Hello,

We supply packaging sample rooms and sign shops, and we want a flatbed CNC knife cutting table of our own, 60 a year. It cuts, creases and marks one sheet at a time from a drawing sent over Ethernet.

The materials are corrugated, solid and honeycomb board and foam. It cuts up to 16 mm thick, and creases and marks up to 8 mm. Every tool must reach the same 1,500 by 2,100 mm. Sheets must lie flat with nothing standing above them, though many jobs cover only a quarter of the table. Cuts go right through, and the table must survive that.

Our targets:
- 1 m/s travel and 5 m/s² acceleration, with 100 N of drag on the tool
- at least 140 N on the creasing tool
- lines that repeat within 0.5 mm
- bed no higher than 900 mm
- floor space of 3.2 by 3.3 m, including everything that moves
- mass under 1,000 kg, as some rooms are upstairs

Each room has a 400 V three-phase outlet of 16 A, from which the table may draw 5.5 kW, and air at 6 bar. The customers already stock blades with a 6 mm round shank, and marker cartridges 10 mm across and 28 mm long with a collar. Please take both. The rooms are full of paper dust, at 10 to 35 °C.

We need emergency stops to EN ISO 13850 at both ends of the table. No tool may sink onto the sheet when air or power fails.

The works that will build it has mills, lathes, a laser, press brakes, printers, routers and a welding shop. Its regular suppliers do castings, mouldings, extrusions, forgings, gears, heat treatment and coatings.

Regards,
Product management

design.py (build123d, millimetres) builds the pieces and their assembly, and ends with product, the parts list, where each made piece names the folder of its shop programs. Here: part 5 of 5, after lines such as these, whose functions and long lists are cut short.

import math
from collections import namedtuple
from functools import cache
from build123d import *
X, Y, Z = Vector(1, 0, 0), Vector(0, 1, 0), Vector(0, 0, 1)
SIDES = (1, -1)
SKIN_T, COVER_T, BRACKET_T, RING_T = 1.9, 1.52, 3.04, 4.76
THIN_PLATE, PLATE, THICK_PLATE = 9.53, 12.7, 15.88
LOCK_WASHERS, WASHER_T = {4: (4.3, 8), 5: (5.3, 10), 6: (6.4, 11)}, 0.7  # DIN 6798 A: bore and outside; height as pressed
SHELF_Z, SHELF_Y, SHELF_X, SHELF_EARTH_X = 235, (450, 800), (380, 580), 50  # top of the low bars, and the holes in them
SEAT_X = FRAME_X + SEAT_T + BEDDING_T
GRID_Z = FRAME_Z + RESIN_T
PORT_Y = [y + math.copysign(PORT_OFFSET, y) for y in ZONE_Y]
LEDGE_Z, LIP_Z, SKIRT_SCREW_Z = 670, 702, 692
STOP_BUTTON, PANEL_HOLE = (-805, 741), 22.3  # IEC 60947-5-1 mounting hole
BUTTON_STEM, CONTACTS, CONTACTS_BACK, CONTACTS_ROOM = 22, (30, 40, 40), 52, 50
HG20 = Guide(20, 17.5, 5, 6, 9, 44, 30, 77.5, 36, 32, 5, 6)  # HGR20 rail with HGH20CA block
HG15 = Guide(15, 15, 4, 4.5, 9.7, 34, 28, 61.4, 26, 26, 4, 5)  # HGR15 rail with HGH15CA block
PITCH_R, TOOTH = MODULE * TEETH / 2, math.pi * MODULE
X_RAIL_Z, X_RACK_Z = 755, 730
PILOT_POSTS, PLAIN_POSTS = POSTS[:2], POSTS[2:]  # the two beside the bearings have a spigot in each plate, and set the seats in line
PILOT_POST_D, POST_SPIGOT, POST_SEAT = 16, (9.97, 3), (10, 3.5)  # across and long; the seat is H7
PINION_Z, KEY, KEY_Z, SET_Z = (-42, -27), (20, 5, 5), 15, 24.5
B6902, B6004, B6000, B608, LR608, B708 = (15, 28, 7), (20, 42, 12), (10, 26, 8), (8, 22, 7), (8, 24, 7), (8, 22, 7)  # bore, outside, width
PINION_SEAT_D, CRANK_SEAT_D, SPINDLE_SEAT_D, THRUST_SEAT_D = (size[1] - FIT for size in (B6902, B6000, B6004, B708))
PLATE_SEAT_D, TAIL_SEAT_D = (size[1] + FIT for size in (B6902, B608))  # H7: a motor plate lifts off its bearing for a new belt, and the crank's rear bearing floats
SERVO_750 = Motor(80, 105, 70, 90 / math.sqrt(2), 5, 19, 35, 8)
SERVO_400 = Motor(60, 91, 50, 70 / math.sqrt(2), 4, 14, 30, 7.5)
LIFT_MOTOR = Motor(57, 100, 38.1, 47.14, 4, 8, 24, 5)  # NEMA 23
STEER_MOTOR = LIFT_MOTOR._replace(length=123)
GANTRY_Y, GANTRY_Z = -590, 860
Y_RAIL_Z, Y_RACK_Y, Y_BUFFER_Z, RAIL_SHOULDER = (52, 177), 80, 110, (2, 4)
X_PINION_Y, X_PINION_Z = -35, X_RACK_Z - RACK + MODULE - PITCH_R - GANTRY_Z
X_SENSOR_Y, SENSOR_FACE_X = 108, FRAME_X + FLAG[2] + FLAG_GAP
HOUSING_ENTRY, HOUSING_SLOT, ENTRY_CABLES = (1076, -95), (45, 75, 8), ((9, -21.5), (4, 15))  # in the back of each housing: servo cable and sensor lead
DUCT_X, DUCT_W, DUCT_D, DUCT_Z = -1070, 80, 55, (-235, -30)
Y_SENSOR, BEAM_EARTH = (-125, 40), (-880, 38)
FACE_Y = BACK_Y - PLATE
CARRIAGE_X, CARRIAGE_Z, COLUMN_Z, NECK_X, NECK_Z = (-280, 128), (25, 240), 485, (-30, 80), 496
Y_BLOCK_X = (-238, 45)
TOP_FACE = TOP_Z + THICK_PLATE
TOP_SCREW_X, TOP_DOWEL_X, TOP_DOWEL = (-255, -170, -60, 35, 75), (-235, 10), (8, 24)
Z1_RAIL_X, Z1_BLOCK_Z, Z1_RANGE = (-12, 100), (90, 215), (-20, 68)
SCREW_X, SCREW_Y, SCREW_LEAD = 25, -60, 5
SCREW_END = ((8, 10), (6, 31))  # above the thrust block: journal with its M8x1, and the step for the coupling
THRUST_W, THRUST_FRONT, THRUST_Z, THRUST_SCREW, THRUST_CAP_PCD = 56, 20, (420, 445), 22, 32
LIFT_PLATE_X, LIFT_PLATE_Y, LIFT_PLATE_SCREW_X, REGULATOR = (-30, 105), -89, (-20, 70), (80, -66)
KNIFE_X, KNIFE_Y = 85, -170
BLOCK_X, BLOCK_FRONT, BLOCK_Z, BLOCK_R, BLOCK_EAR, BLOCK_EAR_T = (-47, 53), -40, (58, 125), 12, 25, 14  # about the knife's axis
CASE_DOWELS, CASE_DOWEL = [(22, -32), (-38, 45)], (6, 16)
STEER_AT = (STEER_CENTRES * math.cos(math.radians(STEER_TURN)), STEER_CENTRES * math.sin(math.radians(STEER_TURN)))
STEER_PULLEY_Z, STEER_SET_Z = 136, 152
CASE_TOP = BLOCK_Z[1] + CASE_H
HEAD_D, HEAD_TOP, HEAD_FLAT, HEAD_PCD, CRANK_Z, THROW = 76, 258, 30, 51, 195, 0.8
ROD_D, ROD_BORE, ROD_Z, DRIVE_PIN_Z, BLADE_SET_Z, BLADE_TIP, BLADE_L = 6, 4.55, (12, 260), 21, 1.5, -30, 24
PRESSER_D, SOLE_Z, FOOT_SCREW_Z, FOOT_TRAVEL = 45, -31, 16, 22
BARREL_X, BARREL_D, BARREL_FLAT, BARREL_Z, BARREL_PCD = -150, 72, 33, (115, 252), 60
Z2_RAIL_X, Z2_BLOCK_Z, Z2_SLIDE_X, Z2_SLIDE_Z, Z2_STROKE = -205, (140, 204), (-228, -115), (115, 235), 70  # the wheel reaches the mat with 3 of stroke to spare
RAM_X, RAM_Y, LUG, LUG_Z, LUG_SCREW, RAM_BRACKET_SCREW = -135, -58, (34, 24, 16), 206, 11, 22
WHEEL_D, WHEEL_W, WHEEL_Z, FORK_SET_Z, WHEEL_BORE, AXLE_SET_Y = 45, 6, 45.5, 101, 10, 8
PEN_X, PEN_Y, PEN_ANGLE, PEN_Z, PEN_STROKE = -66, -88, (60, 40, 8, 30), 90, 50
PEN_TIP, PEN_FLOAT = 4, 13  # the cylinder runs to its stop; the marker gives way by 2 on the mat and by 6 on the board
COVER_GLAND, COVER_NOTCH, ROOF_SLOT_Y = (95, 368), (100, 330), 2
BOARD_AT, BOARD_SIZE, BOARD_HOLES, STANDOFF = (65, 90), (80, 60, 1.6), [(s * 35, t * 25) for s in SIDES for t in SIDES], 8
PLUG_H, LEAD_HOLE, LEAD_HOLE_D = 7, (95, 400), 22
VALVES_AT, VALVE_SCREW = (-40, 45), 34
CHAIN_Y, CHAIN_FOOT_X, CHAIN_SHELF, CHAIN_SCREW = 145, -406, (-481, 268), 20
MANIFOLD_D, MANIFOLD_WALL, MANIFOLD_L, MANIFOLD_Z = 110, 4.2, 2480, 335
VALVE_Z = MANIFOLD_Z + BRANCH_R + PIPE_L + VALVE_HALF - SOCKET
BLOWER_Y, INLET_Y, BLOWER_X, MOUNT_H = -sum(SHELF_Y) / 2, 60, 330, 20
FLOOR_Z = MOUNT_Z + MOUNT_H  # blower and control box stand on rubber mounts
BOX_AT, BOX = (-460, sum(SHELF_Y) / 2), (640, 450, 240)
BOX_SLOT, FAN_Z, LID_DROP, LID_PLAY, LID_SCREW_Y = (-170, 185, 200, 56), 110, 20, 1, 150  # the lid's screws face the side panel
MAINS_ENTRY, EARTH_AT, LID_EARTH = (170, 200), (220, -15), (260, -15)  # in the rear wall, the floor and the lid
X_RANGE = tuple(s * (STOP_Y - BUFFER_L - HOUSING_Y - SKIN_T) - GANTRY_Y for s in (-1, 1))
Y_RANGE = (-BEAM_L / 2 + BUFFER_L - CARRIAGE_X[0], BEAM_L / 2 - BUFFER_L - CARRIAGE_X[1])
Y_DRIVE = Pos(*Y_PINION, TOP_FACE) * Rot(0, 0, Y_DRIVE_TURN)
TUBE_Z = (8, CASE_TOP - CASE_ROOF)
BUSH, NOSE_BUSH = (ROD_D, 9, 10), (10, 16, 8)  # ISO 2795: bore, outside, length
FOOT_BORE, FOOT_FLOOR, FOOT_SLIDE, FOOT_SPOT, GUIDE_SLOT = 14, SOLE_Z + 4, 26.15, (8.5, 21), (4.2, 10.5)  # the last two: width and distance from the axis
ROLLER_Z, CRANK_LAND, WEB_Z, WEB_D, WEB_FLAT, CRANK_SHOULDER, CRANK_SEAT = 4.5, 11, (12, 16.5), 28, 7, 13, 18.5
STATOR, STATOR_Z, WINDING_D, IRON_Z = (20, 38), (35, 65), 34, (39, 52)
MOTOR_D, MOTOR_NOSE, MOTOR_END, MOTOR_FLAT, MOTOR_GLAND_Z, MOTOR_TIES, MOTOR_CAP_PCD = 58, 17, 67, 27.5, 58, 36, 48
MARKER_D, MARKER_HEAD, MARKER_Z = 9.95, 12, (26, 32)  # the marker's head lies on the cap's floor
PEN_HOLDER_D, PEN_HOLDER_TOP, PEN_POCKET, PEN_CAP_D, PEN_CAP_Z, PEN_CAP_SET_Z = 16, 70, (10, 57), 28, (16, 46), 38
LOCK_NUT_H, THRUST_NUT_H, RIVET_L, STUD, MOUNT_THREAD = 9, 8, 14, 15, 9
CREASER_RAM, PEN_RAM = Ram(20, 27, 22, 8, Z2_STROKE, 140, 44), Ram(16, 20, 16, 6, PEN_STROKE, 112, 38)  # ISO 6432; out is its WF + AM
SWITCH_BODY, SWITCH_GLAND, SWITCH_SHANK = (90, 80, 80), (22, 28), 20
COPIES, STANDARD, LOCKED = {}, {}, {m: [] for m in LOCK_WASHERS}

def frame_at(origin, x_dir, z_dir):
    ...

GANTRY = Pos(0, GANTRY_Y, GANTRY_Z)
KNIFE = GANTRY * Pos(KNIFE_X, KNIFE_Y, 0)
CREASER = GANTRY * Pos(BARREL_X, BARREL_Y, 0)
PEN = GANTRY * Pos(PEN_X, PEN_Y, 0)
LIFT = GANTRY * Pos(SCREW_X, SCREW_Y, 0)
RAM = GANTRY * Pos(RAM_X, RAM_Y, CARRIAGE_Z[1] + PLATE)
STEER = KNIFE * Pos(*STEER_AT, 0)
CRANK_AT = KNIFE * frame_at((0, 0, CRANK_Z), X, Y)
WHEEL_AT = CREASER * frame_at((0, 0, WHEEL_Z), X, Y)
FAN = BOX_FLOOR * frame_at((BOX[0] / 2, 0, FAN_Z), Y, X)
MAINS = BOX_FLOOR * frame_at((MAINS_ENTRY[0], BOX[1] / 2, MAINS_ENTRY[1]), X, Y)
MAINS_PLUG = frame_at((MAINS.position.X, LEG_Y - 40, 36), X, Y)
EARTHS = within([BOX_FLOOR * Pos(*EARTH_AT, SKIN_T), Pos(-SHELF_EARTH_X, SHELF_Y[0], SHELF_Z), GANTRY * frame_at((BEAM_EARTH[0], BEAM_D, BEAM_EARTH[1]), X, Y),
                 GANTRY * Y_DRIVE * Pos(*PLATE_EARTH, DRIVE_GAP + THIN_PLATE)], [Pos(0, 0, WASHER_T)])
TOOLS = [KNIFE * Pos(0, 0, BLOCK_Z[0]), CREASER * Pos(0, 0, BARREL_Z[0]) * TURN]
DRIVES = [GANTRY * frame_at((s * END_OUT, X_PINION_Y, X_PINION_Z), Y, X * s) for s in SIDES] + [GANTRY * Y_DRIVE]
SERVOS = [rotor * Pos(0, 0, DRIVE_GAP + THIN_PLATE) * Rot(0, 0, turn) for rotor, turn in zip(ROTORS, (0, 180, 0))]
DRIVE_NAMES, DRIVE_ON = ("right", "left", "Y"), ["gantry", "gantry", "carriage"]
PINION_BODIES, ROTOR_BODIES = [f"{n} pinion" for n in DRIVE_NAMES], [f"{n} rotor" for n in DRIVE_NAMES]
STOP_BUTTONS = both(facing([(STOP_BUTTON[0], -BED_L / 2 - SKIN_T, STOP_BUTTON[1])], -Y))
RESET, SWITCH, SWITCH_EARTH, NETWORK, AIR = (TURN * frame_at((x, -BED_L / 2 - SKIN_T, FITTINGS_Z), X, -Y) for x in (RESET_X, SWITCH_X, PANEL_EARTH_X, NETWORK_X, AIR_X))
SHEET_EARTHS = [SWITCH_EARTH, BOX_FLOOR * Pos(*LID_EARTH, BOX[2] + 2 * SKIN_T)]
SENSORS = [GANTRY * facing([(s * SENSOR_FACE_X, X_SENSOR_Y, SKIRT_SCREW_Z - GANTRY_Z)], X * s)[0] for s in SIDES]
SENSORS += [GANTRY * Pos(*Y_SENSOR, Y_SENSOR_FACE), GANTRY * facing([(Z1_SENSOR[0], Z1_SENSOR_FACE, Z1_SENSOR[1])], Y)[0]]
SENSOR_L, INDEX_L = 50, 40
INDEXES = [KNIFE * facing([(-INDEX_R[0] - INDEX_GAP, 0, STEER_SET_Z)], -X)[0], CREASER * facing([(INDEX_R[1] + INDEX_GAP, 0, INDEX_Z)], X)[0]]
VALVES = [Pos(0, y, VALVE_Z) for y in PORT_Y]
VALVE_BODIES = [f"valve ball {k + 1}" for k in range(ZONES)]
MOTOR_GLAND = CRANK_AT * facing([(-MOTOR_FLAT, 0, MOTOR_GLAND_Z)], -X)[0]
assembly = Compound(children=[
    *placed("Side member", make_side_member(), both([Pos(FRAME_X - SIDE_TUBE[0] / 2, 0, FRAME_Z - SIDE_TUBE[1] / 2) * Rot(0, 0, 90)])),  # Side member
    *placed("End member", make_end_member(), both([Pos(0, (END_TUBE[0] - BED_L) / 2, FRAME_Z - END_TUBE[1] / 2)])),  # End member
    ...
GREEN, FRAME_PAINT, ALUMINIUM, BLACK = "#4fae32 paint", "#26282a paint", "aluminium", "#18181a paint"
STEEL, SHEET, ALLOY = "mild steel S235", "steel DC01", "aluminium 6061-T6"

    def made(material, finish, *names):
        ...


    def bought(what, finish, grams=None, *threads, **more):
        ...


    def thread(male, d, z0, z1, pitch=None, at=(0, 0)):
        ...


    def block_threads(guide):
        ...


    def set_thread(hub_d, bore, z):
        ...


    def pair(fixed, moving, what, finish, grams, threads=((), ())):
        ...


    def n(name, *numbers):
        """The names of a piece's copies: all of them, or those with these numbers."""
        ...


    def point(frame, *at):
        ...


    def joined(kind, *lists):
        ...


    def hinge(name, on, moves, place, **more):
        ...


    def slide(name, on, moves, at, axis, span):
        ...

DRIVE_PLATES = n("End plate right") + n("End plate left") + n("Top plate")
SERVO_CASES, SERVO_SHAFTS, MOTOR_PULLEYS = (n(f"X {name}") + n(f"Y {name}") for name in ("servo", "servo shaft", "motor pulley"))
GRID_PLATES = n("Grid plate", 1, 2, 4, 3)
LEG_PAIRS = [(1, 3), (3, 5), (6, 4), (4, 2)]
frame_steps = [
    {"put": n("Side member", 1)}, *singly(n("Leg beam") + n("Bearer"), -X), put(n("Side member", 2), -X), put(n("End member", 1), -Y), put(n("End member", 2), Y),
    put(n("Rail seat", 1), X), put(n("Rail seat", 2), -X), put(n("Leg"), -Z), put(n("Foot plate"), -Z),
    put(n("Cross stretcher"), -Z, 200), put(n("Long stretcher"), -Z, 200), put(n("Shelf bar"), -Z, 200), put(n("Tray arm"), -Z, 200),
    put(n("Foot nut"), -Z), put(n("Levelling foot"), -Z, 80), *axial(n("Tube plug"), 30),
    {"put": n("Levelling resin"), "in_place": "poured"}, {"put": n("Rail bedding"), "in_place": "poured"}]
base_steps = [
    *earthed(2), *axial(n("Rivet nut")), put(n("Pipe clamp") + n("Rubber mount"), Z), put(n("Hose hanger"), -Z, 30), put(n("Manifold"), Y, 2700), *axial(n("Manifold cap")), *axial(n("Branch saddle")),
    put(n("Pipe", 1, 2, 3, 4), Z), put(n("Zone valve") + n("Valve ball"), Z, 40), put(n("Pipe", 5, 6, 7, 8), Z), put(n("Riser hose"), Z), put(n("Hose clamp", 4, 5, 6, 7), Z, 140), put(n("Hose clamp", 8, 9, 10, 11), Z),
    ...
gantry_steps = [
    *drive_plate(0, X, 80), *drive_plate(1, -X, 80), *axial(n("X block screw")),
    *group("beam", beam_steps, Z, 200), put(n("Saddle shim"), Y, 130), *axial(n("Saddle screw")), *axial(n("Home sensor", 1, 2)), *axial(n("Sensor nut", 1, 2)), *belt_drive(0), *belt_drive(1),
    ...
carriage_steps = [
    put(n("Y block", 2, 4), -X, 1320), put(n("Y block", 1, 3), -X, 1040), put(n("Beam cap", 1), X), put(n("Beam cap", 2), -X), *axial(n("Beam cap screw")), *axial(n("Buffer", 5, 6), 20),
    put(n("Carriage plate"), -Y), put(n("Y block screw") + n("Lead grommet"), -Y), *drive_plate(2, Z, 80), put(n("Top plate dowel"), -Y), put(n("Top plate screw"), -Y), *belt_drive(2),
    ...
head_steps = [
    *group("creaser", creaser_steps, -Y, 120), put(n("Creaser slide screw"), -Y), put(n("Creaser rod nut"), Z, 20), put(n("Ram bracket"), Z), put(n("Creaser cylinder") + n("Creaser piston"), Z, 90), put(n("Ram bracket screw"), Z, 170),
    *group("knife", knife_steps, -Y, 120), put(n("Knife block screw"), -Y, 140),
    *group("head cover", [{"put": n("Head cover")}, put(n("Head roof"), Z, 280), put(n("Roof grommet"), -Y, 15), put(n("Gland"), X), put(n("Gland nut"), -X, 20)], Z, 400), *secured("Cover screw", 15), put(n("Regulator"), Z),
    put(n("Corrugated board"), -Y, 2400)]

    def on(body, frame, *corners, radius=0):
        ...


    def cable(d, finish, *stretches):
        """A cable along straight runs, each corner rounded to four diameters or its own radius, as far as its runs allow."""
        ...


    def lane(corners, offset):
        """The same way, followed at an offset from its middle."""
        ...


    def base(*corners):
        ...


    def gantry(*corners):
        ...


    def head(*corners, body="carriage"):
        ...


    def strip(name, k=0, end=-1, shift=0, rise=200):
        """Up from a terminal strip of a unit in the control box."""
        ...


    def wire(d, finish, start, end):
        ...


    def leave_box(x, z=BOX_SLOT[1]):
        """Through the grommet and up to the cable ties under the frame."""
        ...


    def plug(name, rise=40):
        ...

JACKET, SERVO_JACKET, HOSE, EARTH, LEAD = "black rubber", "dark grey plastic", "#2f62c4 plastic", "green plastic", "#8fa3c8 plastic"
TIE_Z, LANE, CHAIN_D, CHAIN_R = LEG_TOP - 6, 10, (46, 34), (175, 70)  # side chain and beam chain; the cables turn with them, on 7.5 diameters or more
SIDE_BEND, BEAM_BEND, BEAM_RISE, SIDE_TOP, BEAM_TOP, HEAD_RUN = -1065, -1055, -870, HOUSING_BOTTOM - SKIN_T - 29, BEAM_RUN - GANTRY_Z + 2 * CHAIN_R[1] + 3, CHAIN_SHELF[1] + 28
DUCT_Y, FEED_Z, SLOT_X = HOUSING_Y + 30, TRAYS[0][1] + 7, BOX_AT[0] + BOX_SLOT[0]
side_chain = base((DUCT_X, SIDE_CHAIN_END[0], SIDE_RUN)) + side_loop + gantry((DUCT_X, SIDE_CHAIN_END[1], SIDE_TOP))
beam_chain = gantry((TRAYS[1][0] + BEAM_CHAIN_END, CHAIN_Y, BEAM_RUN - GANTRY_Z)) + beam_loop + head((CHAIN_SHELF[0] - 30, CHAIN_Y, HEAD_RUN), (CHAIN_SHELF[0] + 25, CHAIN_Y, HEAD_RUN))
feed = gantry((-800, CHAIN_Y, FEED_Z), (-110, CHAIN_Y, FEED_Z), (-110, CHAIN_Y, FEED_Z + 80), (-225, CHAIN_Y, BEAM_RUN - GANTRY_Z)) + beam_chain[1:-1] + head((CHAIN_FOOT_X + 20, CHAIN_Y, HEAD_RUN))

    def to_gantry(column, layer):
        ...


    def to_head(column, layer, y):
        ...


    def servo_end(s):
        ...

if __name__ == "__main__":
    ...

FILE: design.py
    def sensor_end(s):
        x, entry, z = s * HOUSING_ENTRY[0], HOUSING_ENTRY[1] + ENTRY_CABLES[1][1], SKIRT_SCREW_Z - GANTRY_Z
        return gantry((x, DUCT_Y, entry), (x, 104, entry), (s * 1044, 104, entry), (s * 1038, 117, entry - 20), (s * 1044, 117, -135), (s * 1044, X_SENSOR_Y, z), (s * (SENSOR_FACE_X + SENSOR_L), X_SENSOR_Y, z))

    def over_the_top(k, x, y):
        """A hose from its valve, up through the roof and over to the left of the cover."""
        port = (VALVES_AT[0] - 12 + 8 * k, VALVES_AT[1] + 13)
        return head((*port, TOP_FACE + 55), (*port, 400), (2 + 8 * k, -14, 460), (2 + 8 * k, -14 + 4 * k, 600 + 7 * k), (-48, -22 - 6 * k, 615 + 5 * k), (x, y, 555 + 6 * k))

    RAM_PORTS = [(RAM_X + CREASER_RAM.outside / 2 + 9, CARRIAGE_Z[1] + PLATE + z) for z in (CREASER_RAM.length - 10, 10)]
    PEN_PORTS = PEN * Pos(0, 0, PEN_Z + PEN_ANGLE[2]) * Rot(0, 0, -45)
    STEER_TOP, PLUG_Z = (KNIFE_X + STEER_AT[0], KNIFE_Y + STEER_AT[1]), SERVO_400.length - 26

    # Supply: 400 V, three phases, 16 A, by plug, cord and main switch to the circuit breaker, from a socket with a residual-current device.
    # Earth: from the terminal block to the box, its lid, the frame, the switch panel, the beam and on to the carriage; to the motors in their cables.
    # 230 V, 11 A (L1 to L3, a servo drive on each), after contactors 1 and 2 in series: servo drives 1 to 3 and the 48 V supply.
    # 400 V, 6.5 A, after these, contactor 3 and the motor protector: the blower. An output of the controller works contactor 3, and stays off after a stop until the operator starts it.
    # 48 V, 12.5 A, from the 48 V supply: stepper drives 1 to 3 and the oscillator drive.
    # 24 V, 6.3 A, from the 24 V supply, which has its fuse in the terminal block: controller, safety relay, contactor coils, fan, zone valves, head board and sensors.
    # X servos, left and right, and Y servo: servo drives 1, 2 and 3, each by one hybrid cable (4 x 1 mm2 and the encoder's pairs).
    # Lift motor with its brake and encoder, steering motor and creaser motor with their encoders: stepper drives 1, 2 and 3, by hybrid cables.
    # Oscillator motor and its Hall sensors: the oscillator drive. X home sensors and zone valves: the controller, each by its own lead.
    # Y and Z1 home sensors, both index sensors, the creaser's reed switch and both air valves: the head board, and from there the controller by the signal trunk.
    # Both stop buttons: the safety relay, on two channels. Its instant contacts make the servo drives brake (31 mm from full speed) and tell the controller, which lifts knife, wheel and pen.
    # 0.5 s later its delayed contacts take the drives' torque off and drop contactors 1 and 2; the lift's brake closes. Without power, the drives short their motors as dynamic brakes.
    # The relay comes back only by the reset button, and only if the mirror contacts of both contactors have closed. A flag at each end of X and Y trips the same braking.
    # Air, 6 bar: from the inlet on the rear panel through both chains to the head's regulator, the two valves, and both ends of each cylinder. A pilot check valve in each lifting line keeps wheel and pen up without air.
    cables = [
        cable(14, JACKET, on("frame", MAINS_PLUG, (0, 0, 0), (0, 0, -110)), on("frame", SWITCH, (SWITCH_GLAND[0], 0, -270), (SWITCH_GLAND[0], 0, -SKIN_T - SWITCH_BODY[2]))),
        cable(14, JACKET, on("frame", SWITCH, (-SWITCH_GLAND[0], 0, -SKIN_T - SWITCH_BODY[2]), (-SWITCH_GLAND[0], 0, -200)), on("frame", MAINS, (0, 0, 175), (0, 0, -300)), strip("Main breaker", 0, -1, rise=MAINS_ENTRY[1])[::-1]),
        cable(5, LEAD, strip("Motion controller", 0, 1, 35, 200), leave_box(-138, 200)[:2], on("frame", NETWORK, (0, 0, -130), (0, 0, -30))),
        wire(4, JACKET, strip("Safety relay", 0, 1, 7, 150), strip("Motion controller", 0, -1, 20, 150)),
        wire(8, JACKET, strip("Terminal block", 0, -1, -40, 140), strip("Contactor", 0, -1, 0, 140)),
        wire(8, JACKET, strip("Contactor", 0, 1, -2, 120), strip("Contactor", 1, -1, -2, 120)),
        wire(7, JACKET, strip("Contactor", 1, 1, 9, 120), strip("Contactor", 2, -1, -2, 120)),
        wire(7, JACKET, strip("Contactor", 2, 1, 0, 160), strip("Motor protector", 0, 1, 0, 160)),
        wire(4, JACKET, strip("Motion controller", 0, -1, 34, 125), strip("Contactor", 2, 1, 16, 125)),
        wire(8, JACKET, strip("Main breaker", 0, 1, 20, 130), strip("Terminal block", 0, 1, -40, 130)),
        wire(5, JACKET, strip("Terminal block", 0, -1, 0, 165), strip("Supply 24 V", 0, -1, 0, 165)),
        wire(6, JACKET, strip("Contactor", 1, 1, 2, 150), strip("Supply 48 V", 0, -1, 0, 150)),
        *[wire(6, JACKET, strip("Contactor", 1, 1, 6 * k - 16, 205 + 7 * k), strip("Servo drive", k, -1, -16, 205 + 7 * k)) for k in range(3)],
        *[wire(5, "red plastic", strip("Supply 48 V", 0, 1, 6 * k - 12, 166 + 6 * k), strip(name, number, -1, -8, 166 + 6 * k)) for k, (name, number) in enumerate([*(("Stepper drive", k) for k in range(3)), ("Oscillator drive", 0)])],
        wire(4, "red plastic", strip("Supply 24 V", 0, 1, 10, 135), strip("Motion controller", 0, -1, -60, 135)),
        wire(4, "red plastic", strip("Supply 24 V", 0, 1, 0, 140), strip("Safety relay", 0, 1, -4, 140)),
        wire(4, JACKET, strip("Safety relay", 0, -1, 0, 136), strip("Terminal block", 0, -1, 14, 136)),
        *[wire(4, JACKET, strip("Safety relay", 0, 1, 4 * k, 134), strip("Contactor", k, 1, 16, 134)) for k in range(2)],
        *[wire(4, JACKET, strip("Safety relay", 0, 1, -8, 188 + 5 * k), strip("Servo drive", k, -1, 20, 188 + 5 * k)) for k in range(3)],
        cable(5, JACKET, strip("Safety relay", 0, -1, 0, 206), leave_box(-148, 206)[:2], on("frame", RESET, (0, 0, -130), (0, 0, -30))),
        *[wire(5, LEAD, strip("Motion controller", 0, -1, 7 * j - 50, rise), strip(name, k, -1, 8, rise)) for j, (name, k, rise) in enumerate([*(("Servo drive", k, 228 - 5 * k) for k in range(3)), *(("Stepper drive", k, 120 - 6 * k) for k in range(3)), ("Oscillator drive", 0, 95)])],
        cable(3, JACKET, on("frame", FAN, (0, 0, 0), (0, 0, -60)), strip("Terminal block", 0, 1, 40, FAN_Z)[::-1]),
        cable(4, EARTH, strip("Terminal block", 0, 1, 0, 75), on("frame", EARTHS[0], (0, 0, 73), (0, 0, 2))),
        cable(4, EARTH, strip("Terminal block", 0, 1, 14, 192), leave_box(-84, 168)[:2], base((-110, BOX_AT[1] + 285, FLOOR_Z + 168), (-110, BOX_AT[1] + 285, SHELF_Z + 4), (-110, SHELF_Y[0], SHELF_Z + 3)), on("frame", EARTHS[1], (-4, 0, 2.3))),
        cable(4, EARTH, strip("Terminal block", 0, 1, 27, 202), leave_box(-78, 172)[:2], on("frame", SWITCH_EARTH, (0, 0, -120), (0, 0, -12))),
        cable(4, EARTH, strip("Terminal block", 0, 1, 48, 150), on("frame", SHEET_EARTHS[1], (0, 0, -50), (0, 0, -12))),
        cable(4, EARTH, strip("Terminal block", 0, 1, -14, 185), to_gantry(0, 1), on("gantry", EARTHS[2], (-40, 0, 40), (0, 0, 40), (0, 0, 2.2))),
        cable(4, EARTH, on("gantry", EARTHS[2], (0, 0, 2.2), (0, 0, 30), (40, 0, 40)), lane(feed, Z * 8), head((-300, CHAIN_Y, HEAD_RUN + 8)), on("carriage", EARTHS[3], (0, 0, 30), (0, 0, 2.2))),
        cable(10, JACKET, strip("Motor protector", 0, -1, 0, 196), leave_box(-92, 196), base((190, BOX_AT[1] + 285, TIE_Z), (190, BLOWER_Y, TIE_Z), (300, BLOWER_Y, FLOOR_Z + 300), (BLOWER_X + 120, BLOWER_Y, FLOOR_Z + 300))),
        *[cable(5, JACKET, strip("Motion controller", 0, 1, 7 * k, 180), leave_box(-104 - 7 * k, 180), base((150 + 7 * k, BOX_AT[1] + 285, TIE_Z), (150 + 7 * k, y, TIE_Z), (110, y, TIE_Z - 15), (110, y, VALVE_Z + 40))) for k, y in enumerate(PORT_Y)],
        *[cable(6, JACKET, strip("Safety relay", 0, -1, 5 * s, 200), leave_box(-230 + 8 * s, 200), base((s * 740, BOX_AT[1] + 285, TIE_Z), (s * 740, s * 1330, TIE_Z), (-s * STOP_BUTTON[0], s * 1330, STOP_BUTTON[1])), on("frame", button, (0, 0, -CONTACTS_BACK))) for s, button in zip((-1, 1), STOP_BUTTONS)],
        *[cable(d, "black plastic", lane(chain, way * s * (30 - d / 2))) for d, chain, way in zip(CHAIN_D, (side_chain, beam_chain), (X, Y)) for s in SIDES],
        cable(9, SERVO_JACKET, strip("Servo drive", 0), to_gantry(1, 2)[:-2], servo_end(-1)),
        cable(4, JACKET, strip("Motion controller", 0, 1, -30, 185), to_gantry(1, 1)[:-2], sensor_end(-1)),
        cable(9, SERVO_JACKET, strip("Servo drive", 1), to_gantry(0, 2)[:-2], gantry((DUCT_X - 18, DUCT_Y - 3, 34), (-960, DUCT_Y - 3, 34), (-800, CHAIN_Y + 36, FEED_Z), (HOUSING_ENTRY[0], CHAIN_Y + 36, FEED_Z)), servo_end(1)),
        cable(4, JACKET, strip("Motion controller", 0, 1, -20, 175), to_gantry(0, 0), gantry((-800, CHAIN_Y - 35, FEED_Z), (980, CHAIN_Y - 35, FEED_Z), (HOUSING_ENTRY[0], DUCT_Y, FEED_Z)), sensor_end(1)),
        cable(9, SERVO_JACKET, strip("Servo drive", 2), to_head(2, 2, -25), head((-270, CHAIN_Y - 25, HEAD_RUN)), on("carriage", SERVOS[2], (-70, 37, PLUG_Z), (-12, 37, PLUG_Z))),
        cable(8, JACKET, strip("Stepper drive", 0, 1, 0, 195), to_head(3, 2, -16), head((-160, 112, 312), (62, 112, 312), (45, -14, 440), (45, -14, 520), (SCREW_X, 8, 585), (SCREW_X, SCREW_Y + LIFT_MOTOR.square / 2, 585))),
        cable(8, JACKET, strip("Stepper drive", 1, 1, 0, 185), to_head(3, 1, -7), head((-160, 124, 312), (-10, 124, 312), (50, *COVER_GLAND), (195, *COVER_GLAND), (205, 95, 262), (190, 20, 262), (165, -30, 345)), head((*STEER_TOP, 335), (*STEER_TOP, CASE_TOP + STEER_MOTOR.length), body="knife lift")),
        cable(5, LEAD, strip("Stepper drive", 2, 1, 0, 175), to_head(3, 0, 0.5), head((-160, 134, 312), (-22, 134, 312), (-22, -14, 450), (-22, -14, 690), (-110, -70, 760), (-190, -110, 650)), on("creaser lift", CREASER, (-35, 0, 500), (0, 0, 410), (0, 0, BARREL_Z[1] + 106))),
        cable(6, JACKET, strip("Oscillator drive", 0, 1, 0, 175), to_head(2, 0, 7.5), head((-160, 144, 312), (LEAD_HOLE[0], 144, 312), (LEAD_HOLE[0], 20, LEAD_HOLE[1]), (LEAD_HOLE[0], -80, LEAD_HOLE[1]), (25, -96, 345)), head((8, -98, 245), body="knife lift"), on("knife lift", MOTOR_GLAND, (0, 0, 50), (0, 0, WINDING_D / 2 - MOTOR_FLAT))),
        cable(7, LEAD, strip("Motion controller", 0, 1, -45, 185), to_head(2, 1, 15.5), head((-160, 130, HEAD_RUN)), plug("trunk", 52)),
        cable(8, HOSE, on("frame", AIR, (0, 0, -12), (0, 0, -380)), to_head(1, 0, 24)[2:], head((-160, 143, HEAD_RUN), (105, 143, HEAD_RUN), (REGULATOR[0] + 8, -12, 450), (REGULATOR[0] + 8, -12, 575), (*REGULATOR, 600), (*REGULATOR, NECK_Z + THIN_PLATE + 48))),
        cable(6, HOSE, head((REGULATOR[0] - 4, REGULATOR[1] + 21.5, 522), (REGULATOR[0] - 10, -16, 522), (REGULATOR[0] - 10, -14, 430), (VALVES_AT[0], VALVES_AT[1] - 13, 350), (VALVES_AT[0], VALVES_AT[1] - 13, TOP_FACE + 55))),

        cable(6, HOSE, over_the_top(0, -91.5, RAM_Y), head((-91.5, RAM_Y, RAM_PORTS[0][1]), (RAM_PORTS[0][0], RAM_Y, RAM_PORTS[0][1]))),
        cable(6, HOSE, over_the_top(1, -91.5, -70), head((-91.5, -70, 350), (-91.5, RAM_Y, RAM_PORTS[1][1]), (RAM_PORTS[1][0], RAM_Y, RAM_PORTS[1][1]))),
        *[cable(6, HOSE, over_the_top(2 + k, -84 + 3 * k, -92 - 8 * k), head((-80 + 3 * k, -96 - 8 * k, 320), (-40 + 4 * k, -116 - 8 * k, 265)), on("carriage", PEN_PORTS, (42 + 8 * k, 0, z), (PEN_RAM.outside / 2 + 9, 0, z))) for k, z in enumerate((PEN_RAM.length - 10, 10))],
        cable(4, JACKET, on("carriage", SENSORS[2], (0, 0, SENSOR_L), (0, 0, 84)), head((Y_SENSOR[0], 106, 283), (-10, 106, 283)), plug("Y home")),
        cable(4, JACKET, on("carriage", SENSORS[3], (0, 0, SENSOR_L), (0, 0, 85)), plug("Z1 home", 60)),
        cable(3, JACKET, on("knife lift", INDEXES[0], (0, 0, INDEX_L), (0, 0, INDEX_L + 14)), head((12, -108, 240), body="knife lift"), head((30, -108, 385), (LEAD_HOLE[0] - 7, -88, LEAD_HOLE[1] + 3), (LEAD_HOLE[0] - 7, 20, LEAD_HOLE[1] + 3)), plug("knife index", 60)),
        cable(3, JACKET, on("creaser lift", INDEXES[1], (0, 0, INDEX_L), (0, 0, INDEX_L + 13)), head((-96, -100, 280), body="creaser lift"), head((-103, -90, 345), (-103, -25, 345), (-100, -25, 300), (-100, 104, 290), (-10, 104, 290)), plug("creaser index", 46)),
        cable(3, JACKET, on("carriage", RAM, (0, 12, 95), (0, 40, 95)), head((-110, 104, 322), (-10, 104, 322)), plug("creaser up", 70)),
        *[cable(3, JACKET, head((VALVES_AT[0] + 20, VALVES_AT[1] + y, 268), (10, VALVES_AT[1] + y, 268)), plug(name, 28)) for name, y in (("creaser valve", 10), ("pen valve", -10))],
    ]

    def true_to(position, d, points, **size):
        return [{"at": [round(v, 3) for v in at], "d": d, "position": position, **size} for at in points]

    def drive_seats(place, bearing_seat):
        """A plate's bearing seat and the seats of its pilot posts, bored in one set-up; place lies on its face and looks out of it."""
        return {"features": true_to(0.03, bearing_seat, [point(place, 0, 0, -2)], size="H7") + true_to(0.03, POST_SEAT[0], [point(place, *p, -2) for p in PILOT_POSTS], size="H7")}

    product = {
        "name": "Flatbed knife cutting table",
        "yearly": 60,
        "pieces": {
            **made(STEEL, FRAME_PAINT, "Side member", "End member", "Leg beam", "Bearer", "Leg", "Foot plate", "Long stretcher", "Cross stretcher", "Shelf bar", "Tray arm", "Rail seat"),
            **made(SHEET, GREEN, "End panel left", "End panel right", "Switch panel", "Side panel left", "Side panel right", "Housing front right", "Housing front left", "Housing side right", "Housing side left", "Housing lid", "Cable duct", "Head cover", "Head roof"),
            **made(SHEET, "light grey paint", "Control box", "Box lid"),
            **made(SHEET, BLACK, "Beam tray", "Side tray", "Chain bracket", "Belt guard"),
            **made("stainless steel 304", "stainless steel", "Saddle shim"),
            **made(STEEL, "zinc steel", "Home flag", "Motor nut plate"),
            **made("PVC", "grey plastic", "Grid plate", "Manifold", "Pipe"),
            **made("aluminium 5052-H32", ALUMINIUM, "Deck"),
            **made("aluminium 6063-T6", ALUMINIUM, "Beam"),
            **made(ALLOY, ALUMINIUM, "Stop block", "Beam cap", "Saddle", "End plate right", "End plate left", "Carriage plate", "Top plate", "Knife slide", "Nut bracket", "Thrust block", "Thrust cap", "Lift motor plate",
                   "Knife block", "Belt case", "Belt cover", "Bearing cap", "Bearing spacer", "Oscillator head", "Motor housing", "Motor cap", "Creaser slide", "Ram lug", "Ram bracket", "Creaser barrel", "Pen bracket", "Pen holder", "Pen cap"),
            **made(ALLOY, "black anodised aluminium", "X motor plate", "Y motor plate", "Post", "Pilot post"),
            **made("steel C45", "blackened steel", "Pinion shaft", "End washer"),
            **made("stainless steel 303", "stainless steel", "Steering tube", "Creaser spindle", "Wheel fork"),
            **made("steel C45", "nickel", "Creasing wheel"),
            **made("alloy steel 42CrMo4", "blackened steel", "Crank", "Spool", "Blade holder"),
            **made("alloy steel 42CrMo4", "steel", "Knife rod"),
            **made("stainless steel 304", "stainless steel", "Foot spring", "Pen spring"),
            **made("acetal (POM)", "white plastic", "Presser foot"),
            **made("FR4", "green plastic", "Head board"),
            # Every screw on the gantry, the head and the blower goes in with medium thread locker; the blade's screw has a nylon patch.
            **{name: {"bought": size} for name, size in STANDARD.items()},
            **{name: {"bought": "CLINCH M4"} for name in ("Box nut", "Air inlet nut", "Chain end nut")},
            "End panel screw": bought(STANDARD["End panel screw"], "blackened steel"),
            "Presser foot screw": bought(STANDARD["Presser foot screw"], "blackened steel"),
            "Rack stop screw": bought(STANDARD["Rack stop screw"], "blackened steel"),
            "Earth nut": {"bought": "ISO4032 M4"}, "Steering motor nut": {"bought": "ISO4032 M4"}, "Foot nut": {"bought": "ISO4032 M16"}, "Sensor nut": {"bought": "ISO4035 M12x1"}, "Index nut": {"bought": "ISO4035 M5x0.5"}, "Creaser rod nut": {"bought": "ISO4035 M8"}, "Pen rod nut": {"bought": "ISO4032 M6"},
            "Top plate dowel": {"bought": "ISO2338 {}x{}".format(*TOP_DOWEL)}, "Case dowel": {"bought": "ISO2338 {}x{}".format(*CASE_DOWEL)},
            "Saddle dowel": {"bought": "ISO2338 6x18"}, "Spool pin": bought("coiled spring pin ISO 8750 2 x 10", "steel", 0.2),
            "Drive pin": bought("hardened dowel pin ISO 8734 3 x 18", "steel", 1), "Wheel axle": bought("hardened and ground pin 6 f7 x 24", "steel", 5),
            **{f"{name} {side}": {"bought": f"BEARING {size}"} for name, size in (("Pinion bearing", 6902), ("Spindle bearing", 6004), ("Crank bearing", 6000), ("Tail bearing", 608)) for side in ("outer", "inner")},
            **pair("Thrust bearing outer", "Thrust bearing inner", "angular contact ball bearing 708 8x22x7", "steel", (8, 4)),
            **pair("Crank roller outer", "Crank roller inner", "crowned track roller LR608-2RSR 8x24x7", "steel", (13, 4)),
            "Wave washer": bought("wave spring washer 17 x 21.4 x 0.3, 20 N, for a 22 mm bearing", "steel", 0.3, flexible=True),
            "Grease nipple": bought("grease nipple DIN 71412 A M6", "zinc steel", 3, thread(True, 6, 0, -5.5)),
            **pair("X servo", "X servo shaft", "AC servo motor 230 V 750 W 2.39 N m 3000 rpm, 17-bit encoder", BLACK, (2360, 140)),
            **pair("Y servo", "Y servo shaft", "AC servo motor 230 V 400 W 1.27 N m 3000 rpm, 17-bit encoder", BLACK, (1130, 70)),
            **pair("Lift motor", "Lift motor shaft", "closed-loop stepper motor NEMA 23 48 V 4 A 1.2 N m, with encoder and spring brake", BLACK, (1130, 20)),
            **pair("Steering motor", "Steering motor shaft", "closed-loop stepper motor NEMA 23 48 V 4 A 2 N m, with encoder", BLACK, (1380, 20)),
            **pair("Creaser motor", "Creaser motor shaft", "closed-loop stepper motor 48 V 2 A with 5:1 planetary gearhead, 1.5 N m", ALUMINIUM, (640, 18)),
            **pair("Oscillator motor", "Oscillator rotor", "frameless brushless motor 38 x 30, bore 8, 48 V 120 W 18000 rpm, with Hall sensors", "copper", (130, 30)),
            **pair("Creaser cylinder", "Creaser piston", "air cylinder ISO 6432 20 x 70, with reed switch", BLACK, (190, 70), ([thread(True, 22, 0, -16, 1.5)], [thread(True, 8, 20 - CREASER_RAM.out, -CREASER_RAM.out)])),
            **pair("Pen cylinder", "Pen piston", "air cylinder ISO 6432 16 x 50", ALUMINIUM, (80, 30), ([thread(True, 16, 0, -16, 1.5)], [thread(True, 6, 16 - PEN_RAM.out, -PEN_RAM.out)])),
            **pair("Ball nut", "Ball screw", "ball screw SFU1205, 12 x 5, ends machined", "steel", (110, 170), ((), [thread(True, 8, SCREW_END[0][1], -1, 1)])),
            "Zone valve": bought("PVC double-union ball valve 50 with actuator motor 24 V 5 W", "dark grey plastic", 1100), "Valve ball": bought("PVC double-union ball valve 50 with actuator motor 24 V 5 W", "grey plastic", 90),
            "X rail": bought("linear guide rail HGR20 x 2760", "steel", 6100), "Y rail": bought("linear guide rail HGR20 x 2400", "steel", 5300),
            "Knife rail": bought("linear guide rail HGR15 x 300", "steel", 435), "Creaser rail": bought("linear guide rail HGR15 x 205", "steel", 300),
            **{name: bought("linear guide ball block HGH20CA", "steel", 300, *block_threads(HG20)) for name in ("X block", "Y block")},
            "Lift block": bought("linear guide ball block HGH15CA", "steel", 180, *block_threads(HG15)),
            "X rack": bought("rack module 1.5, 17 x 17 x 2760, hardened", "blackened steel", 5500), "Y rack": bought("rack module 1.5, 17 x 17 x 2385, hardened", "blackened steel", 4800),
            "Drive pulley": bought("timing pulley 3MGT 150 teeth, bore 15 with keyway", "black anodised aluminium", 330),
            "X motor pulley": bought("timing pulley 3MGT 30 teeth, bore 19", "steel", 80, set_thread(32, SERVO_750.shaft, SET_Z - 1)),
            "Y motor pulley": bought("timing pulley 3MGT 30 teeth, bore 14", "blackened steel", 90, set_thread(26, SERVO_400.shaft, SET_Z - 1)),
            "Tube pulley": bought("timing pulley HTD 3M 54 teeth, bore 15", ALUMINIUM, 70, set_thread(30, 15, STEER_SET_Z - STEER_PULLEY_Z)),
            "Steering pulley": bought("timing pulley HTD 3M 18 teeth, bore 8", ALUMINIUM, 12, set_thread(20, STEER_MOTOR.shaft, STEER_SET_Z - STEER_PULLEY_Z)),
            "Drive belt": bought("timing belt GT3 513-3MGT-15", "black rubber", 20, material="rubber"), "Steering belt": bought("timing belt 294-3M-9", "black rubber", 7, material="rubber"),
            "Key": bought("parallel key DIN 6885 5x5x20", "steel", 4),
            "Coupling": bought("jaw coupling 25 x 30, bores 8, with clamp hubs", ALUMINIUM, 30),
            "Lift coupling": bought("jaw coupling 25 x 30, bores 6 and 8, with clamp hubs", ALUMINIUM, 30),
            "Lock nut": bought("bearing lock nut KMK 4, M20x1, with locking screw", "steel", 30, thread(False, 20, 0, LOCK_NUT_H, 1)),
            "Thrust nut": bought("ball screw lock nut M8x1, with locking screw", "blackened steel", 8, thread(False, 8, 0, THRUST_NUT_H, 1)),
            "Rivet nut": bought("knurled rivet nut M6, flat head", "zinc steel", 4, thread(False, 6, -RIVET_L, -RIVET_L + 8)),
            "Rod bush": bought("sintered bronze bush 6x9x10", "bronze", 2.4), "Nose bush": bought("sintered bronze bush 10x16x8", "bronze", 6.5), "Wheel bush": bought("sintered bronze bush 6x10x6", "bronze", 2),
            "Blade": bought("carbide oscillating blade 0.63, shank 6", "steel", 4), "Marker": bought("plotter marker cartridge 10 x 28, with collar", "white plastic", 3),
            "Levelling foot": bought("levelling foot M16, pad 110", "#c98a4b paint", 1100, thread(True, 16, 130, 40)),
            "Buffer": bought("rubber buffer 20 x 10 with stud M6", "black rubber", 10, thread(True, 6, 0, -9)),
            "Rubber mount": bought("vibration mount 25 x 20, stud M6 x 15, tapped M6", "black rubber", 28, thread(True, 6, 0, -STUD), thread(False, 6, MOUNT_H, MOUNT_H - MOUNT_THREAD)),
            "Pipe clamp": bought("pipe clamp 110 with stud M6", "zinc steel", 220, thread(True, 6, 0, -STUD)),
            "Manifold cap": bought("PVC end cap 110", "grey plastic", 160, material="PVC"),
            **{name: bought("vacuum filter 50 with foot, clip-on lid and relief valve, PVC", "dark grey plastic", grams, material="PVC") for name, grams in (("Suction filter", 750), ("Filter lid", 150))},
            "Branch saddle": bought("PVC solvent-weld saddle 110 x 50", "grey plastic", 130, material="PVC"), "Hose tail": bought("PVC hose tail 50 with flange", "grey plastic", 65, material="PVC"),
            "Riser hose": bought("suction hose 50, EPDM with a wire helix", "black rubber", 120, material="rubber EPDM"),
            "Exhaust hose": bought("hot-air hose 50, silicone with a wire helix, 200 C", "#a8452c rubber", 1100, material="silicone"),
            "Hose hanger": bought("pipe clamp 58 with stud M6", "zinc steel", 120, thread(True, 6, 0, -STUD)),
            "Levelling resin": bought("self-levelling epoxy resin, poured 3 deep", "black plastic", 4400, material="resin"),
            "Rail bedding": bought("steel-filled epoxy resin for machine ways, cast in place", "dark grey plastic", 850, material="resin"),
            "Suction hose": bought("suction hose 50, EPDM with a wire helix", "black rubber", 110, material="rubber EPDM"), "Hose clamp": bought("worm-drive hose clamp 50 to 70", "stainless steel", 28),
            "Blower": bought("side-channel blower 400 V 3 kW, with silencers", "#9aa0a4 paint", 36000),
            "Servo drive": bought("servo drive 230 V 750 W, 15 A peak, with quick stop, safe torque off, braking resistor and dynamic brake", "dark grey plastic", 1300),
            "Stepper drive": bought("closed-loop stepper drive 48 V 7 A, with brake output", BLACK, 280),
            "Oscillator drive": bought("brushless motor driver 48 V 8 A", BLACK, 200),
            "Motion controller": bought("motion controller 24 V, 8 axes with tangential control, isolated inputs and outputs, Ethernet", "dark grey plastic", 600),
            "Supply 48 V": bought("power supply 230 V to 48 V 600 W", ALUMINIUM, 1200), "Supply 24 V": bought("power supply 230 V to 24 V 150 W", ALUMINIUM, 500),
            "Safety relay": bought("two-channel safety relay 24 V, with instant and delayed contacts and monitored reset", "yellow plastic", 220), "Contactor": bought("contactor 400 V 18 A, coil 24 V, with mirror contact", "light grey plastic", 400),
            "Motor protector": bought("motor circuit breaker 400 V, set to 6.5 A", "light grey plastic", 330),
            "Main breaker": bought("circuit breaker 400 V 16 A, four poles", "white plastic", 480), "Terminal block": bought("terminal block with earth bar and fuses", "grey plastic", 250),
            "Fan": bought("filter fan 120 mm 24 V 3 W", "black plastic", 180),
            "Grommet": bought("cable entry grommet 200 x 56 with strain relief", "black rubber", 30, material="rubber"),
            "Housing grommet": bought("split cable grommet 45 x 75 with strain relief", "black rubber", 28, material="rubber"),
            "Lead grommet": bought("grommet sleeve 22", "black rubber", 2, material="rubber"), "Roof grommet": bought("grommet strip with clip spine, for sheet 1 to 2", "black rubber", 7, material="rubber"),
            "Stop button": bought("emergency stop button 22 mm, mushroom 40", "#c8321e plastic", 35, thread(True, 22, 0, -BUTTON_STEM + 10, 1.5)),
            "Contact block": bought("contact block with clip collar for a 22 mm button, two break contacts 24 V", "black plastic", 25),
            "Reset button": bought("push button 22 mm, one make contact 24 V", "blue plastic", 20, thread(True, 22, 0, -30, 1.5)),
            "Panel nut": bought("panel nut M22x1.5", "black plastic", 3, thread(False, 22, 0, 6, 1.5)),
            "Home sensor": bought("inductive sensor M12x1, 4 mm, 24 V", "chrome", 30, thread(True, 12, 0, SENSOR_L, 1)),
            "Index sensor": bought("inductive sensor M5x0.5, 24 V", "chrome", 6, thread(True, 5, 0, INDEX_L, 0.5)),
            "Valve island": bought("two 5/2 solenoid air valves 24 V 2 W on a manifold, with exhaust throttles, pilot check valves in the lifting lines, and a regulator plate 0.5 to 2 bar under the pen's", ALUMINIUM, 330),
            "Regulator": bought("air pressure regulator with gauge, stud M8", "white plastic", 120, thread(True, 8, 0, -8)),
            "Standoff": bought("hex standoff M3 x 8, male and female", "brass", 2, thread(True, 3, 0, -6), thread(False, 3, STANDOFF, STANDOFF - 6)),
            "Motor gland": bought("GLAND M12", "black plastic"), "Gland": bought("GLAND M16", "black plastic"), "Gland nut": bought("gland lock nut M16x1.5", "black plastic", 2, thread(False, 16, 0, 5, 1.5)),
            "Mains gland": bought("cable gland M25x1.5 for cords 11 to 17", "black plastic", 18, thread(True, 25, 0, -8, 1.5)), "Mains gland nut": bought("gland lock nut M25x1.5", "black plastic", 3, thread(False, 25, 0, 5, 1.5)),
            "Mains plug": bought("mains plug IEC 60309 400 V 16 A, three phases, neutral and earth", "red plastic", 200),
            "Network socket": bought("RJ45 panel socket 22 mm", "black plastic", 14, thread(True, 22, 0, -30, 1.5)),
            "Switch handle": bought("lockable rotary handle for a 22 mm hole", "red plastic", 45, thread(True, 22, 0, -SWITCH_SHANK, 1.5)),
            "Main switch": bought("enclosed main switch 400 V 20 A, four poles, with two cord glands", "light grey plastic", 280, thread(False, 22, 0, -SWITCH_SHANK, 1.5)),
            "Tube plug": bought("ribbed plug for square tube 40 x 40", "black plastic", 10, material="HDPE"),
            "Earth washer": bought("serrated lock washer DIN 6798 A4.3", "zinc steel", 0.2),
            **{f"Lock washer M{m}": bought(f"serrated lock washer DIN 6798 A{bore}", "blackened steel", grams) for (m, (bore, _)), grams in zip(LOCK_WASHERS.items(), (0.2, 0.3, 0.4))},
            "Air inlet": bought("air filter and regulator with shut-off cock and quick coupling, 8 bar", ALUMINIUM, 280),
            "Chain end": bought("drag chain end bracket 45 x 60", "black plastic", 35),
            "Cutting mat": bought("porous felt cutting mat 3 mm, from the roll", "#aaa6c8 felt", 7000, material="felt"),
            "Corrugated board": bought("sheet of corrugated board 4 mm", "#e6cfab card", 2500, material="card", prop=True),
        },
        "bodies": {body: [copy for name in COPIES for copy, (_, on) in zip(n(name), COPIES[name]) if on == body] for body in dict.fromkeys(on for name in COPIES for _, on in COPIES[name])},
        "joins": [
            # MIG fillet welds on the frame; TIG seams, dressed flush, on housings and cover
            *[[tube_, side, "weld"] for tube_ in n("End member") + n("Leg beam") + n("Bearer") for side in n("Side member")],
            *joined("weld", n("Rail seat"), n("Side member"), n("Leg", 1, 3, 5, 2, 4, 6), n("Leg beam"), n("Foot plate"), n("Leg"), n("Leg", 1, 3, 5, 2, 4, 6), n("Cross stretcher")),
            *[[stretcher, leg, "weld"] for stretcher, legs in zip(n("Long stretcher"), LEG_PAIRS) for leg in n("Leg", *legs)],
            *joined("weld", n("Shelf bar", 1, 2), n("Long stretcher", 1), n("Shelf bar", 1, 2), n("Long stretcher", 4), n("Shelf bar", 3, 4), n("Long stretcher", 2), n("Shelf bar", 3, 4), n("Long stretcher", 3), n("Tray arm"), n("Long stretcher", 4)),
            *joined("weld", n("Housing front right") + n("Housing lid", 1), n("Housing side right"), n("Housing front left") + n("Housing lid", 2) + n("Cable duct"), n("Housing side left"), n("Head cover"), n("Head roof")),
            # solvent cement on the vacuum line, and a bead of silicone round the rim of each zone
            *joined("glue", n("Branch saddle") + n("Manifold cap"), n("Manifold"), n("Pipe", 1, 2, 3, 4) + n("Suction filter"), n("Branch saddle"), n("Pipe"), n("Zone valve"), n("Hose tail"), GRID_PLATES, n("Deck"), GRID_PLATES),
            # the resins bond to bare steel; the mat is taped down along its edges; retaining compound of medium strength, which a press undoes, holds stator, rotor and spool
            *joined("glue", n("Levelling resin"), n("Side member") + n("End member") + n("Leg beam") + n("Bearer"), n("Rail bedding"), n("Rail seat"), n("Cutting mat"), n("Deck"),
                    n("Oscillator motor"), n("Motor housing"), n("Oscillator rotor"), n("Crank"), n("Spool"), n("Knife rod")),
            *joined("clamp", n("Pipe clamp"), n("Manifold"), n("Hose hanger"), n("Exhaust hose"), n("Hose clamp", 1, 2), n("Suction hose"), n("Hose clamp", 3), n("Exhaust hose"), n("Hose clamp", *range(4, 12)), n("Riser hose"),
                    n("Contact block"), n("Stop button"), n("Roof grommet"), n("Head roof"), n("Lift coupling"), n("Ball screw") + n("Lift motor shaft"), n("Coupling"), n("Creaser spindle") + n("Creaser motor shaft")),
            *joined("rests", n("Corrugated board"), n("Cutting mat")),
            *joined("snap", n("Grommet"), n("Control box"), n("Housing grommet"), n("Housing side right") + n("Housing side left")),
            *joined("press", n("Tube plug", 1, 3, 2, 4), n("Tray arm"), n("Lead grommet"), n("Carriage plate"), n("Suction hose"), n("Suction filter") + n("Blower"), n("Exhaust hose"), n("Blower"), n("Riser hose"), n("Pipe", 5, 6, 7, 8) + n("Hose tail")),
            *joined("press", n("Box nut"), n("Control box"), n("Air inlet nut"), n("Switch panel"), n("Chain end nut", 1, 3, 5, 7, 2, 4, 6, 8), n("Side tray") + n("Housing front left") + n("Beam tray", 2) + n("Chain bracket")),
            # The rivet nuts are pulled up into a bead behind the wall
            *joined("press", n("Rivet nut", 1, 2, 3, 4, 9), n("Shelf bar", 1, 2, 1, 2, 2), n("Rivet nut", 5, 6, 7, 8, 10), n("Shelf bar", 3, 4, 3, 4, 4),
                    n("Rivet nut", 11, 12, 13), n("Cross stretcher", 2) + n("Shelf bar", 4) + n("Cross stretcher", 3)),
            # Keys (P9), dowels (m6 in H7) and the spring pin are drawn at their nominal size
            *joined("press", n("Pinion bearing outer", 1, 3, 5), DRIVE_PLATES, n("Pinion bearing inner", 1, 3, 5), n("Pinion shaft"), n("Key"), n("Pinion shaft"),
                    n("Saddle dowel", 1, 3, 2, 4), n("Saddle"), n("Top plate dowel"), n("Carriage plate"), n("Case dowel"), n("Knife block"), n("Thrust bearing outer"), n("Thrust block"),
                    n("Spindle bearing outer", 1, 3, 2, 4), n("Knife block") + n("Creaser barrel"), n("Spindle bearing inner", 1, 3, 2, 4), n("Steering tube") + n("Creaser spindle"),
                    n("Rod bush"), n("Steering tube") + n("Oscillator head"), n("Nose bush"), n("Steering tube"), n("Spool pin"), n("Knife rod"), n("Drive pin"), n("Blade holder"), n("Wheel bush"), n("Creasing wheel"),
                    n("Crank bearing outer"), n("Motor housing"), n("Crank bearing inner") + n("Tail bearing inner") + n("Crank roller inner"), n("Crank")),
        ],
        "joints": [
            slide("X", "frame", "gantry", [SEAT_X, GANTRY_Y, X_RAIL_Z], Y, X_RANGE),
            slide("Y", "gantry", "carriage", point(GANTRY, Y_BLOCK_X[1], 0, Y_RAIL_Z[1]), X, Y_RANGE),
            slide("Z1", "carriage", "knife lift", point(LIFT, 0, 0, Z1_BLOCK_Z[1]), Z, Z1_RANGE),
            hinge("C1", "knife lift", "knife tube", TOOLS[0]),
            hinge("oscillator", "knife lift", "crank", CRANK_AT * Pos(0, 0, CRANK_SEAT + B6000[2] / 2)),
            slide("stroke", "knife tube", "knife rod", point(KNIFE, 0, 0, TUBE_Z[0] + NOSE_BUSH[2] / 2), Z, (-THROW, THROW)),
            slide("Z2", "carriage", "creaser lift", point(GANTRY, Z2_RAIL_X, FACE_Y, Z2_BLOCK_Z[0]), Z, (-Z2_STROKE, 0)),
            hinge("C2", "creaser lift", "creaser spindle", TOOLS[1]),
            slide("pen lift", "carriage", "pen", point(PEN, 0, 0, PEN_Z), Z, (-PEN_STROKE, 0)),
            slide("foot float", "knife tube", "presser foot", point(KNIFE, 0, 0, FOOT_SCREW_Z), Z, (0, FOOT_TRAVEL)),
            slide("pen float", "pen", "marker", point(PEN, 0, 0, MARKER_Z[0]), Z, (0, PEN_FLOAT)),
            hinge("creasing wheel", "creaser spindle", "creasing wheel", WHEEL_AT),
            hinge("crank roller", "crank", "crank roller", CRANK_AT * Pos(THROW, 0, ROLLER_Z + LR608[2] / 2)),
            hinge("lift screw", "carriage", "lift screw", LIFT * Pos(0, 0, THRUST_Z[1])),
            hinge("steering rotor", "knife lift", "steering rotor", STEER * Pos(0, 0, CASE_TOP)),
            *[hinge(body, on, body, place) for body, on, place in zip(PINION_BODIES + ROTOR_BODIES, DRIVE_ON * 2, DRIVES + SERVOS)],
            *[hinge(f"zone {k + 1}", "frame", body, valve * Rot(0, 90, 0), range=[0, 90]) for k, (body, valve) in enumerate(zip(VALVE_BODIES, VALVES))],
        ],
        "stops": [
            {"joint": "X", "at": X_RANGE[0], "between": ["Housing front right-1", "Buffer-1"]}, {"joint": "X", "at": X_RANGE[1], "between": ["Housing side right-1", "Buffer-2"]},
            {"joint": "Y", "at": Y_RANGE[0], "between": ["Carriage plate-1", "Buffer-6"]}, {"joint": "Y", "at": Y_RANGE[1], "between": ["Carriage plate-1", "Buffer-5"]},
            *[{"joint": "Z1", "at": at, "between": ["Nut bracket-1", stop]} for at, stop in zip(Z1_RANGE, n("Lift stop"))],
            *[{"joint": "Z2", "at": at, "between": ["Creaser piston-1", "Creaser cylinder-1"]} for at in (-Z2_STROKE, 0)],
            *[{"joint": "pen lift", "at": at, "between": ["Pen piston-1", "Pen cylinder-1"]} for at in (-PEN_STROKE, 0)],
            *[{"joint": "foot float", "at": at, "between": ["Presser foot screw-1", "Steering tube-1"]} for at in (0, FOOT_TRAVEL)],
            {"joint": "pen float", "at": 0, "between": ["Marker-1", "Pen cap-1"]}, {"joint": "pen float", "at": PEN_FLOAT, "between": ["Marker-1", "Pen holder-1"]},
        ],
        "springs": [
            {"copy": "Foot spring-1", "from": ["presser foot", point(KNIFE, 0, 0, FOOT_FLOOR)], "to": ["knife tube", point(KNIFE, 0, 0, TUBE_Z[0])]},
            {"copy": "Pen spring-1", "from": ["marker", point(PEN, 0, 0, MARKER_Z[1])], "to": ["pen", point(PEN, 0, 0, PEN_POCKET[1])]},
        ],
        "couples": [
            *[{"follows": body, "drive": axis, "ratio": sign * math.degrees(1 / PITCH_R), "between": [pinion, rack]} for body, axis, sign, pinion, rack in zip(PINION_BODIES, "XXY", (1, -1, -1), n("Pinion shaft"), n("X rack") + n("Y rack"))],
            *[{"follows": rotor, "drive": pinion, "between": [small, big], "belt": belt} for rotor, pinion, big, small, belt in zip(ROTOR_BODIES, PINION_BODIES, n("Drive pulley"), MOTOR_PULLEYS, n("Drive belt"))],
            {"follows": "lift screw", "drive": "Z1", "ratio": -360 / SCREW_LEAD, "between": ["Ball screw-1", "Ball nut-1"], "unit": True},
            {"follows": "steering rotor", "drive": "C1", "between": ["Steering pulley-1", "Tube pulley-1"], "belt": "Steering belt-1"},
        ],
        "followers": [{"joint": "stroke", "between": ["Spool-1", "Crank roller outer-1"], "pushed": True}],
        # X and Y: 5:1 and a pinion of radius 18, at 95%; the drives limit the torque to 1,000 N, which is 251 N of the 300 that the belt bears. C1 is rated by its belt.
        # The creaser works at 6 bar; the pen's cylinder at 1 to 2, against its own stop.
        "drives": [
            *[{"joint": "X", "by": [case, shaft], "rated": 630, "peak": 1000, "speed": 1000} for case, shaft in zip(SERVO_CASES[:2], SERVO_SHAFTS)],
            {"joint": "Y", "by": ["Y servo-1", "Y servo shaft-1"], "rated": 335, "peak": 1000, "speed": 1000},
            {"joint": "Z1", "by": ["Lift motor-1", "Lift motor shaft-1"], "rated": 500, "peak": 1300, "speed": 100, "brake": True},
            {"joint": "C1", "by": ["Steering motor-1", "Steering motor shaft-1"], "rated": 2.5, "peak": 5.7, "speed": 1080},
            {"joint": "oscillator", "by": ["Oscillator motor-1", "Oscillator rotor-1"], "rated": 0.063, "peak": 0.18, "speed": 108000},
            {"joint": "Z2", "by": ["Creaser cylinder-1", "Creaser piston-1"], "rated": 155, "peak": 188, "speed": 200},
            {"joint": "C2", "by": ["Creaser motor-1", "Creaser motor shaft-1"], "rated": 1, "peak": 1.5, "speed": 1080},
            {"joint": "pen lift", "by": ["Pen cylinder-1", "Pen piston-1"], "rated": 20, "peak": 40, "speed": 200},
            *[{"joint": f"zone {k + 1}", "by": [case, ball], "rated": 8, "peak": 12, "speed": 20} for k, (case, ball) in enumerate(zip(n("Zone valve"), n("Valve ball")))],
        ],
        "tools": [{"on": "Steering tube-1", "at": point(KNIFE, 0, 0, BLADE_TIP), "payload_kg": 3}, {"on": "Wheel fork-1", "at": point(CREASER, 0, 0, WHEEL_Z - WHEEL_D / 2), "payload_kg": 1}],
        "cables": cables,
        "order": frame_steps + base_steps + gantry_steps + carriage_steps + head_steps,
        "show": [
            {"move": {"X": -350, "Y": -600, "Z1": 50, "zone 4": 90}, "seconds": 1},
            {"move": {"Z2": -63}, "seconds": 0.3},
            {"move": {"Y": 650, "creasing wheel": 3180}, "seconds": 1.3},
            {"move": {"Z2": 0, "Z1": -10, "foot float": 0.8, "C1": 90, "C2": 90}, "seconds": 0.5},
            {"move": {"X": 950, "oscillator": 3600}, "seconds": 1.4, "steady": True},
            {"move": {"C1": 180}, "seconds": 0.3},
            {"move": {"Y": -450, "oscillator": 7200}, "seconds": 1.2, "steady": True},
            {"move": {"Z1": 50, "foot float": 0, "pen lift": -PEN_STROKE, "pen float": 5.8}, "seconds": 0.4},
            {"move": {"X": 500, "Y": -150}, "seconds": 0.6},
            {"move": {"X": 0, "Y": 0, "Z1": 0, "C1": 0, "C2": 0, "pen lift": 0, "pen float": 0, "zone 4": 0}, "seconds": 0.8},
        ],
        # Rails and rack are clamped on the beam, and its threads are drilled through their holes with a guide bush; the dowel holes of saddles and top plate are reamed through both pieces.
        "tolerances": {
            **{name: {"features": true_to(0.02, CASE_DOWEL[0], [(x, y, BLOCK_Z[1] + 3 * s) for x, y in CASE_DOWELS], size="H7")} for name, s in (("Knife block", -1), ("Belt case", 1))},
            **{name: drive_seats(frame_at((X_PINION_Y, X_PINION_Z, s * THICK_PLATE), X, Z * s), PINION_SEAT_D) for name, s in zip(("End plate right", "End plate left"), SIDES)},
            "Top plate": drive_seats(Y_DRIVE, PINION_SEAT_D),
            **{name: drive_seats(Rot(180, 0, 0), PLATE_SEAT_D) for name in ("X motor plate", "Y motor plate")},
            "together": [["Beam", "Saddle"], ["Carriage plate", "Top plate"]],
        },
        "carries": [{"on": ["Deck-2"], "newtons": 500}],
        "spec": {"size": [2420, 2900, None], "grams": 750000, "volts": 400, "watts": 5500,
                 "flows": [{"of": "air", "bar": 0.2, "in": [0, PORT_Y[0], GRID_Z], "out": [BLOWER_X + 10, BLOWER_Y - INLET_Y, MANIFOLD_Z], "open": {"zone 1": 0}, "shut": {"zone 1": 90}, "bore": 35}]},
    }
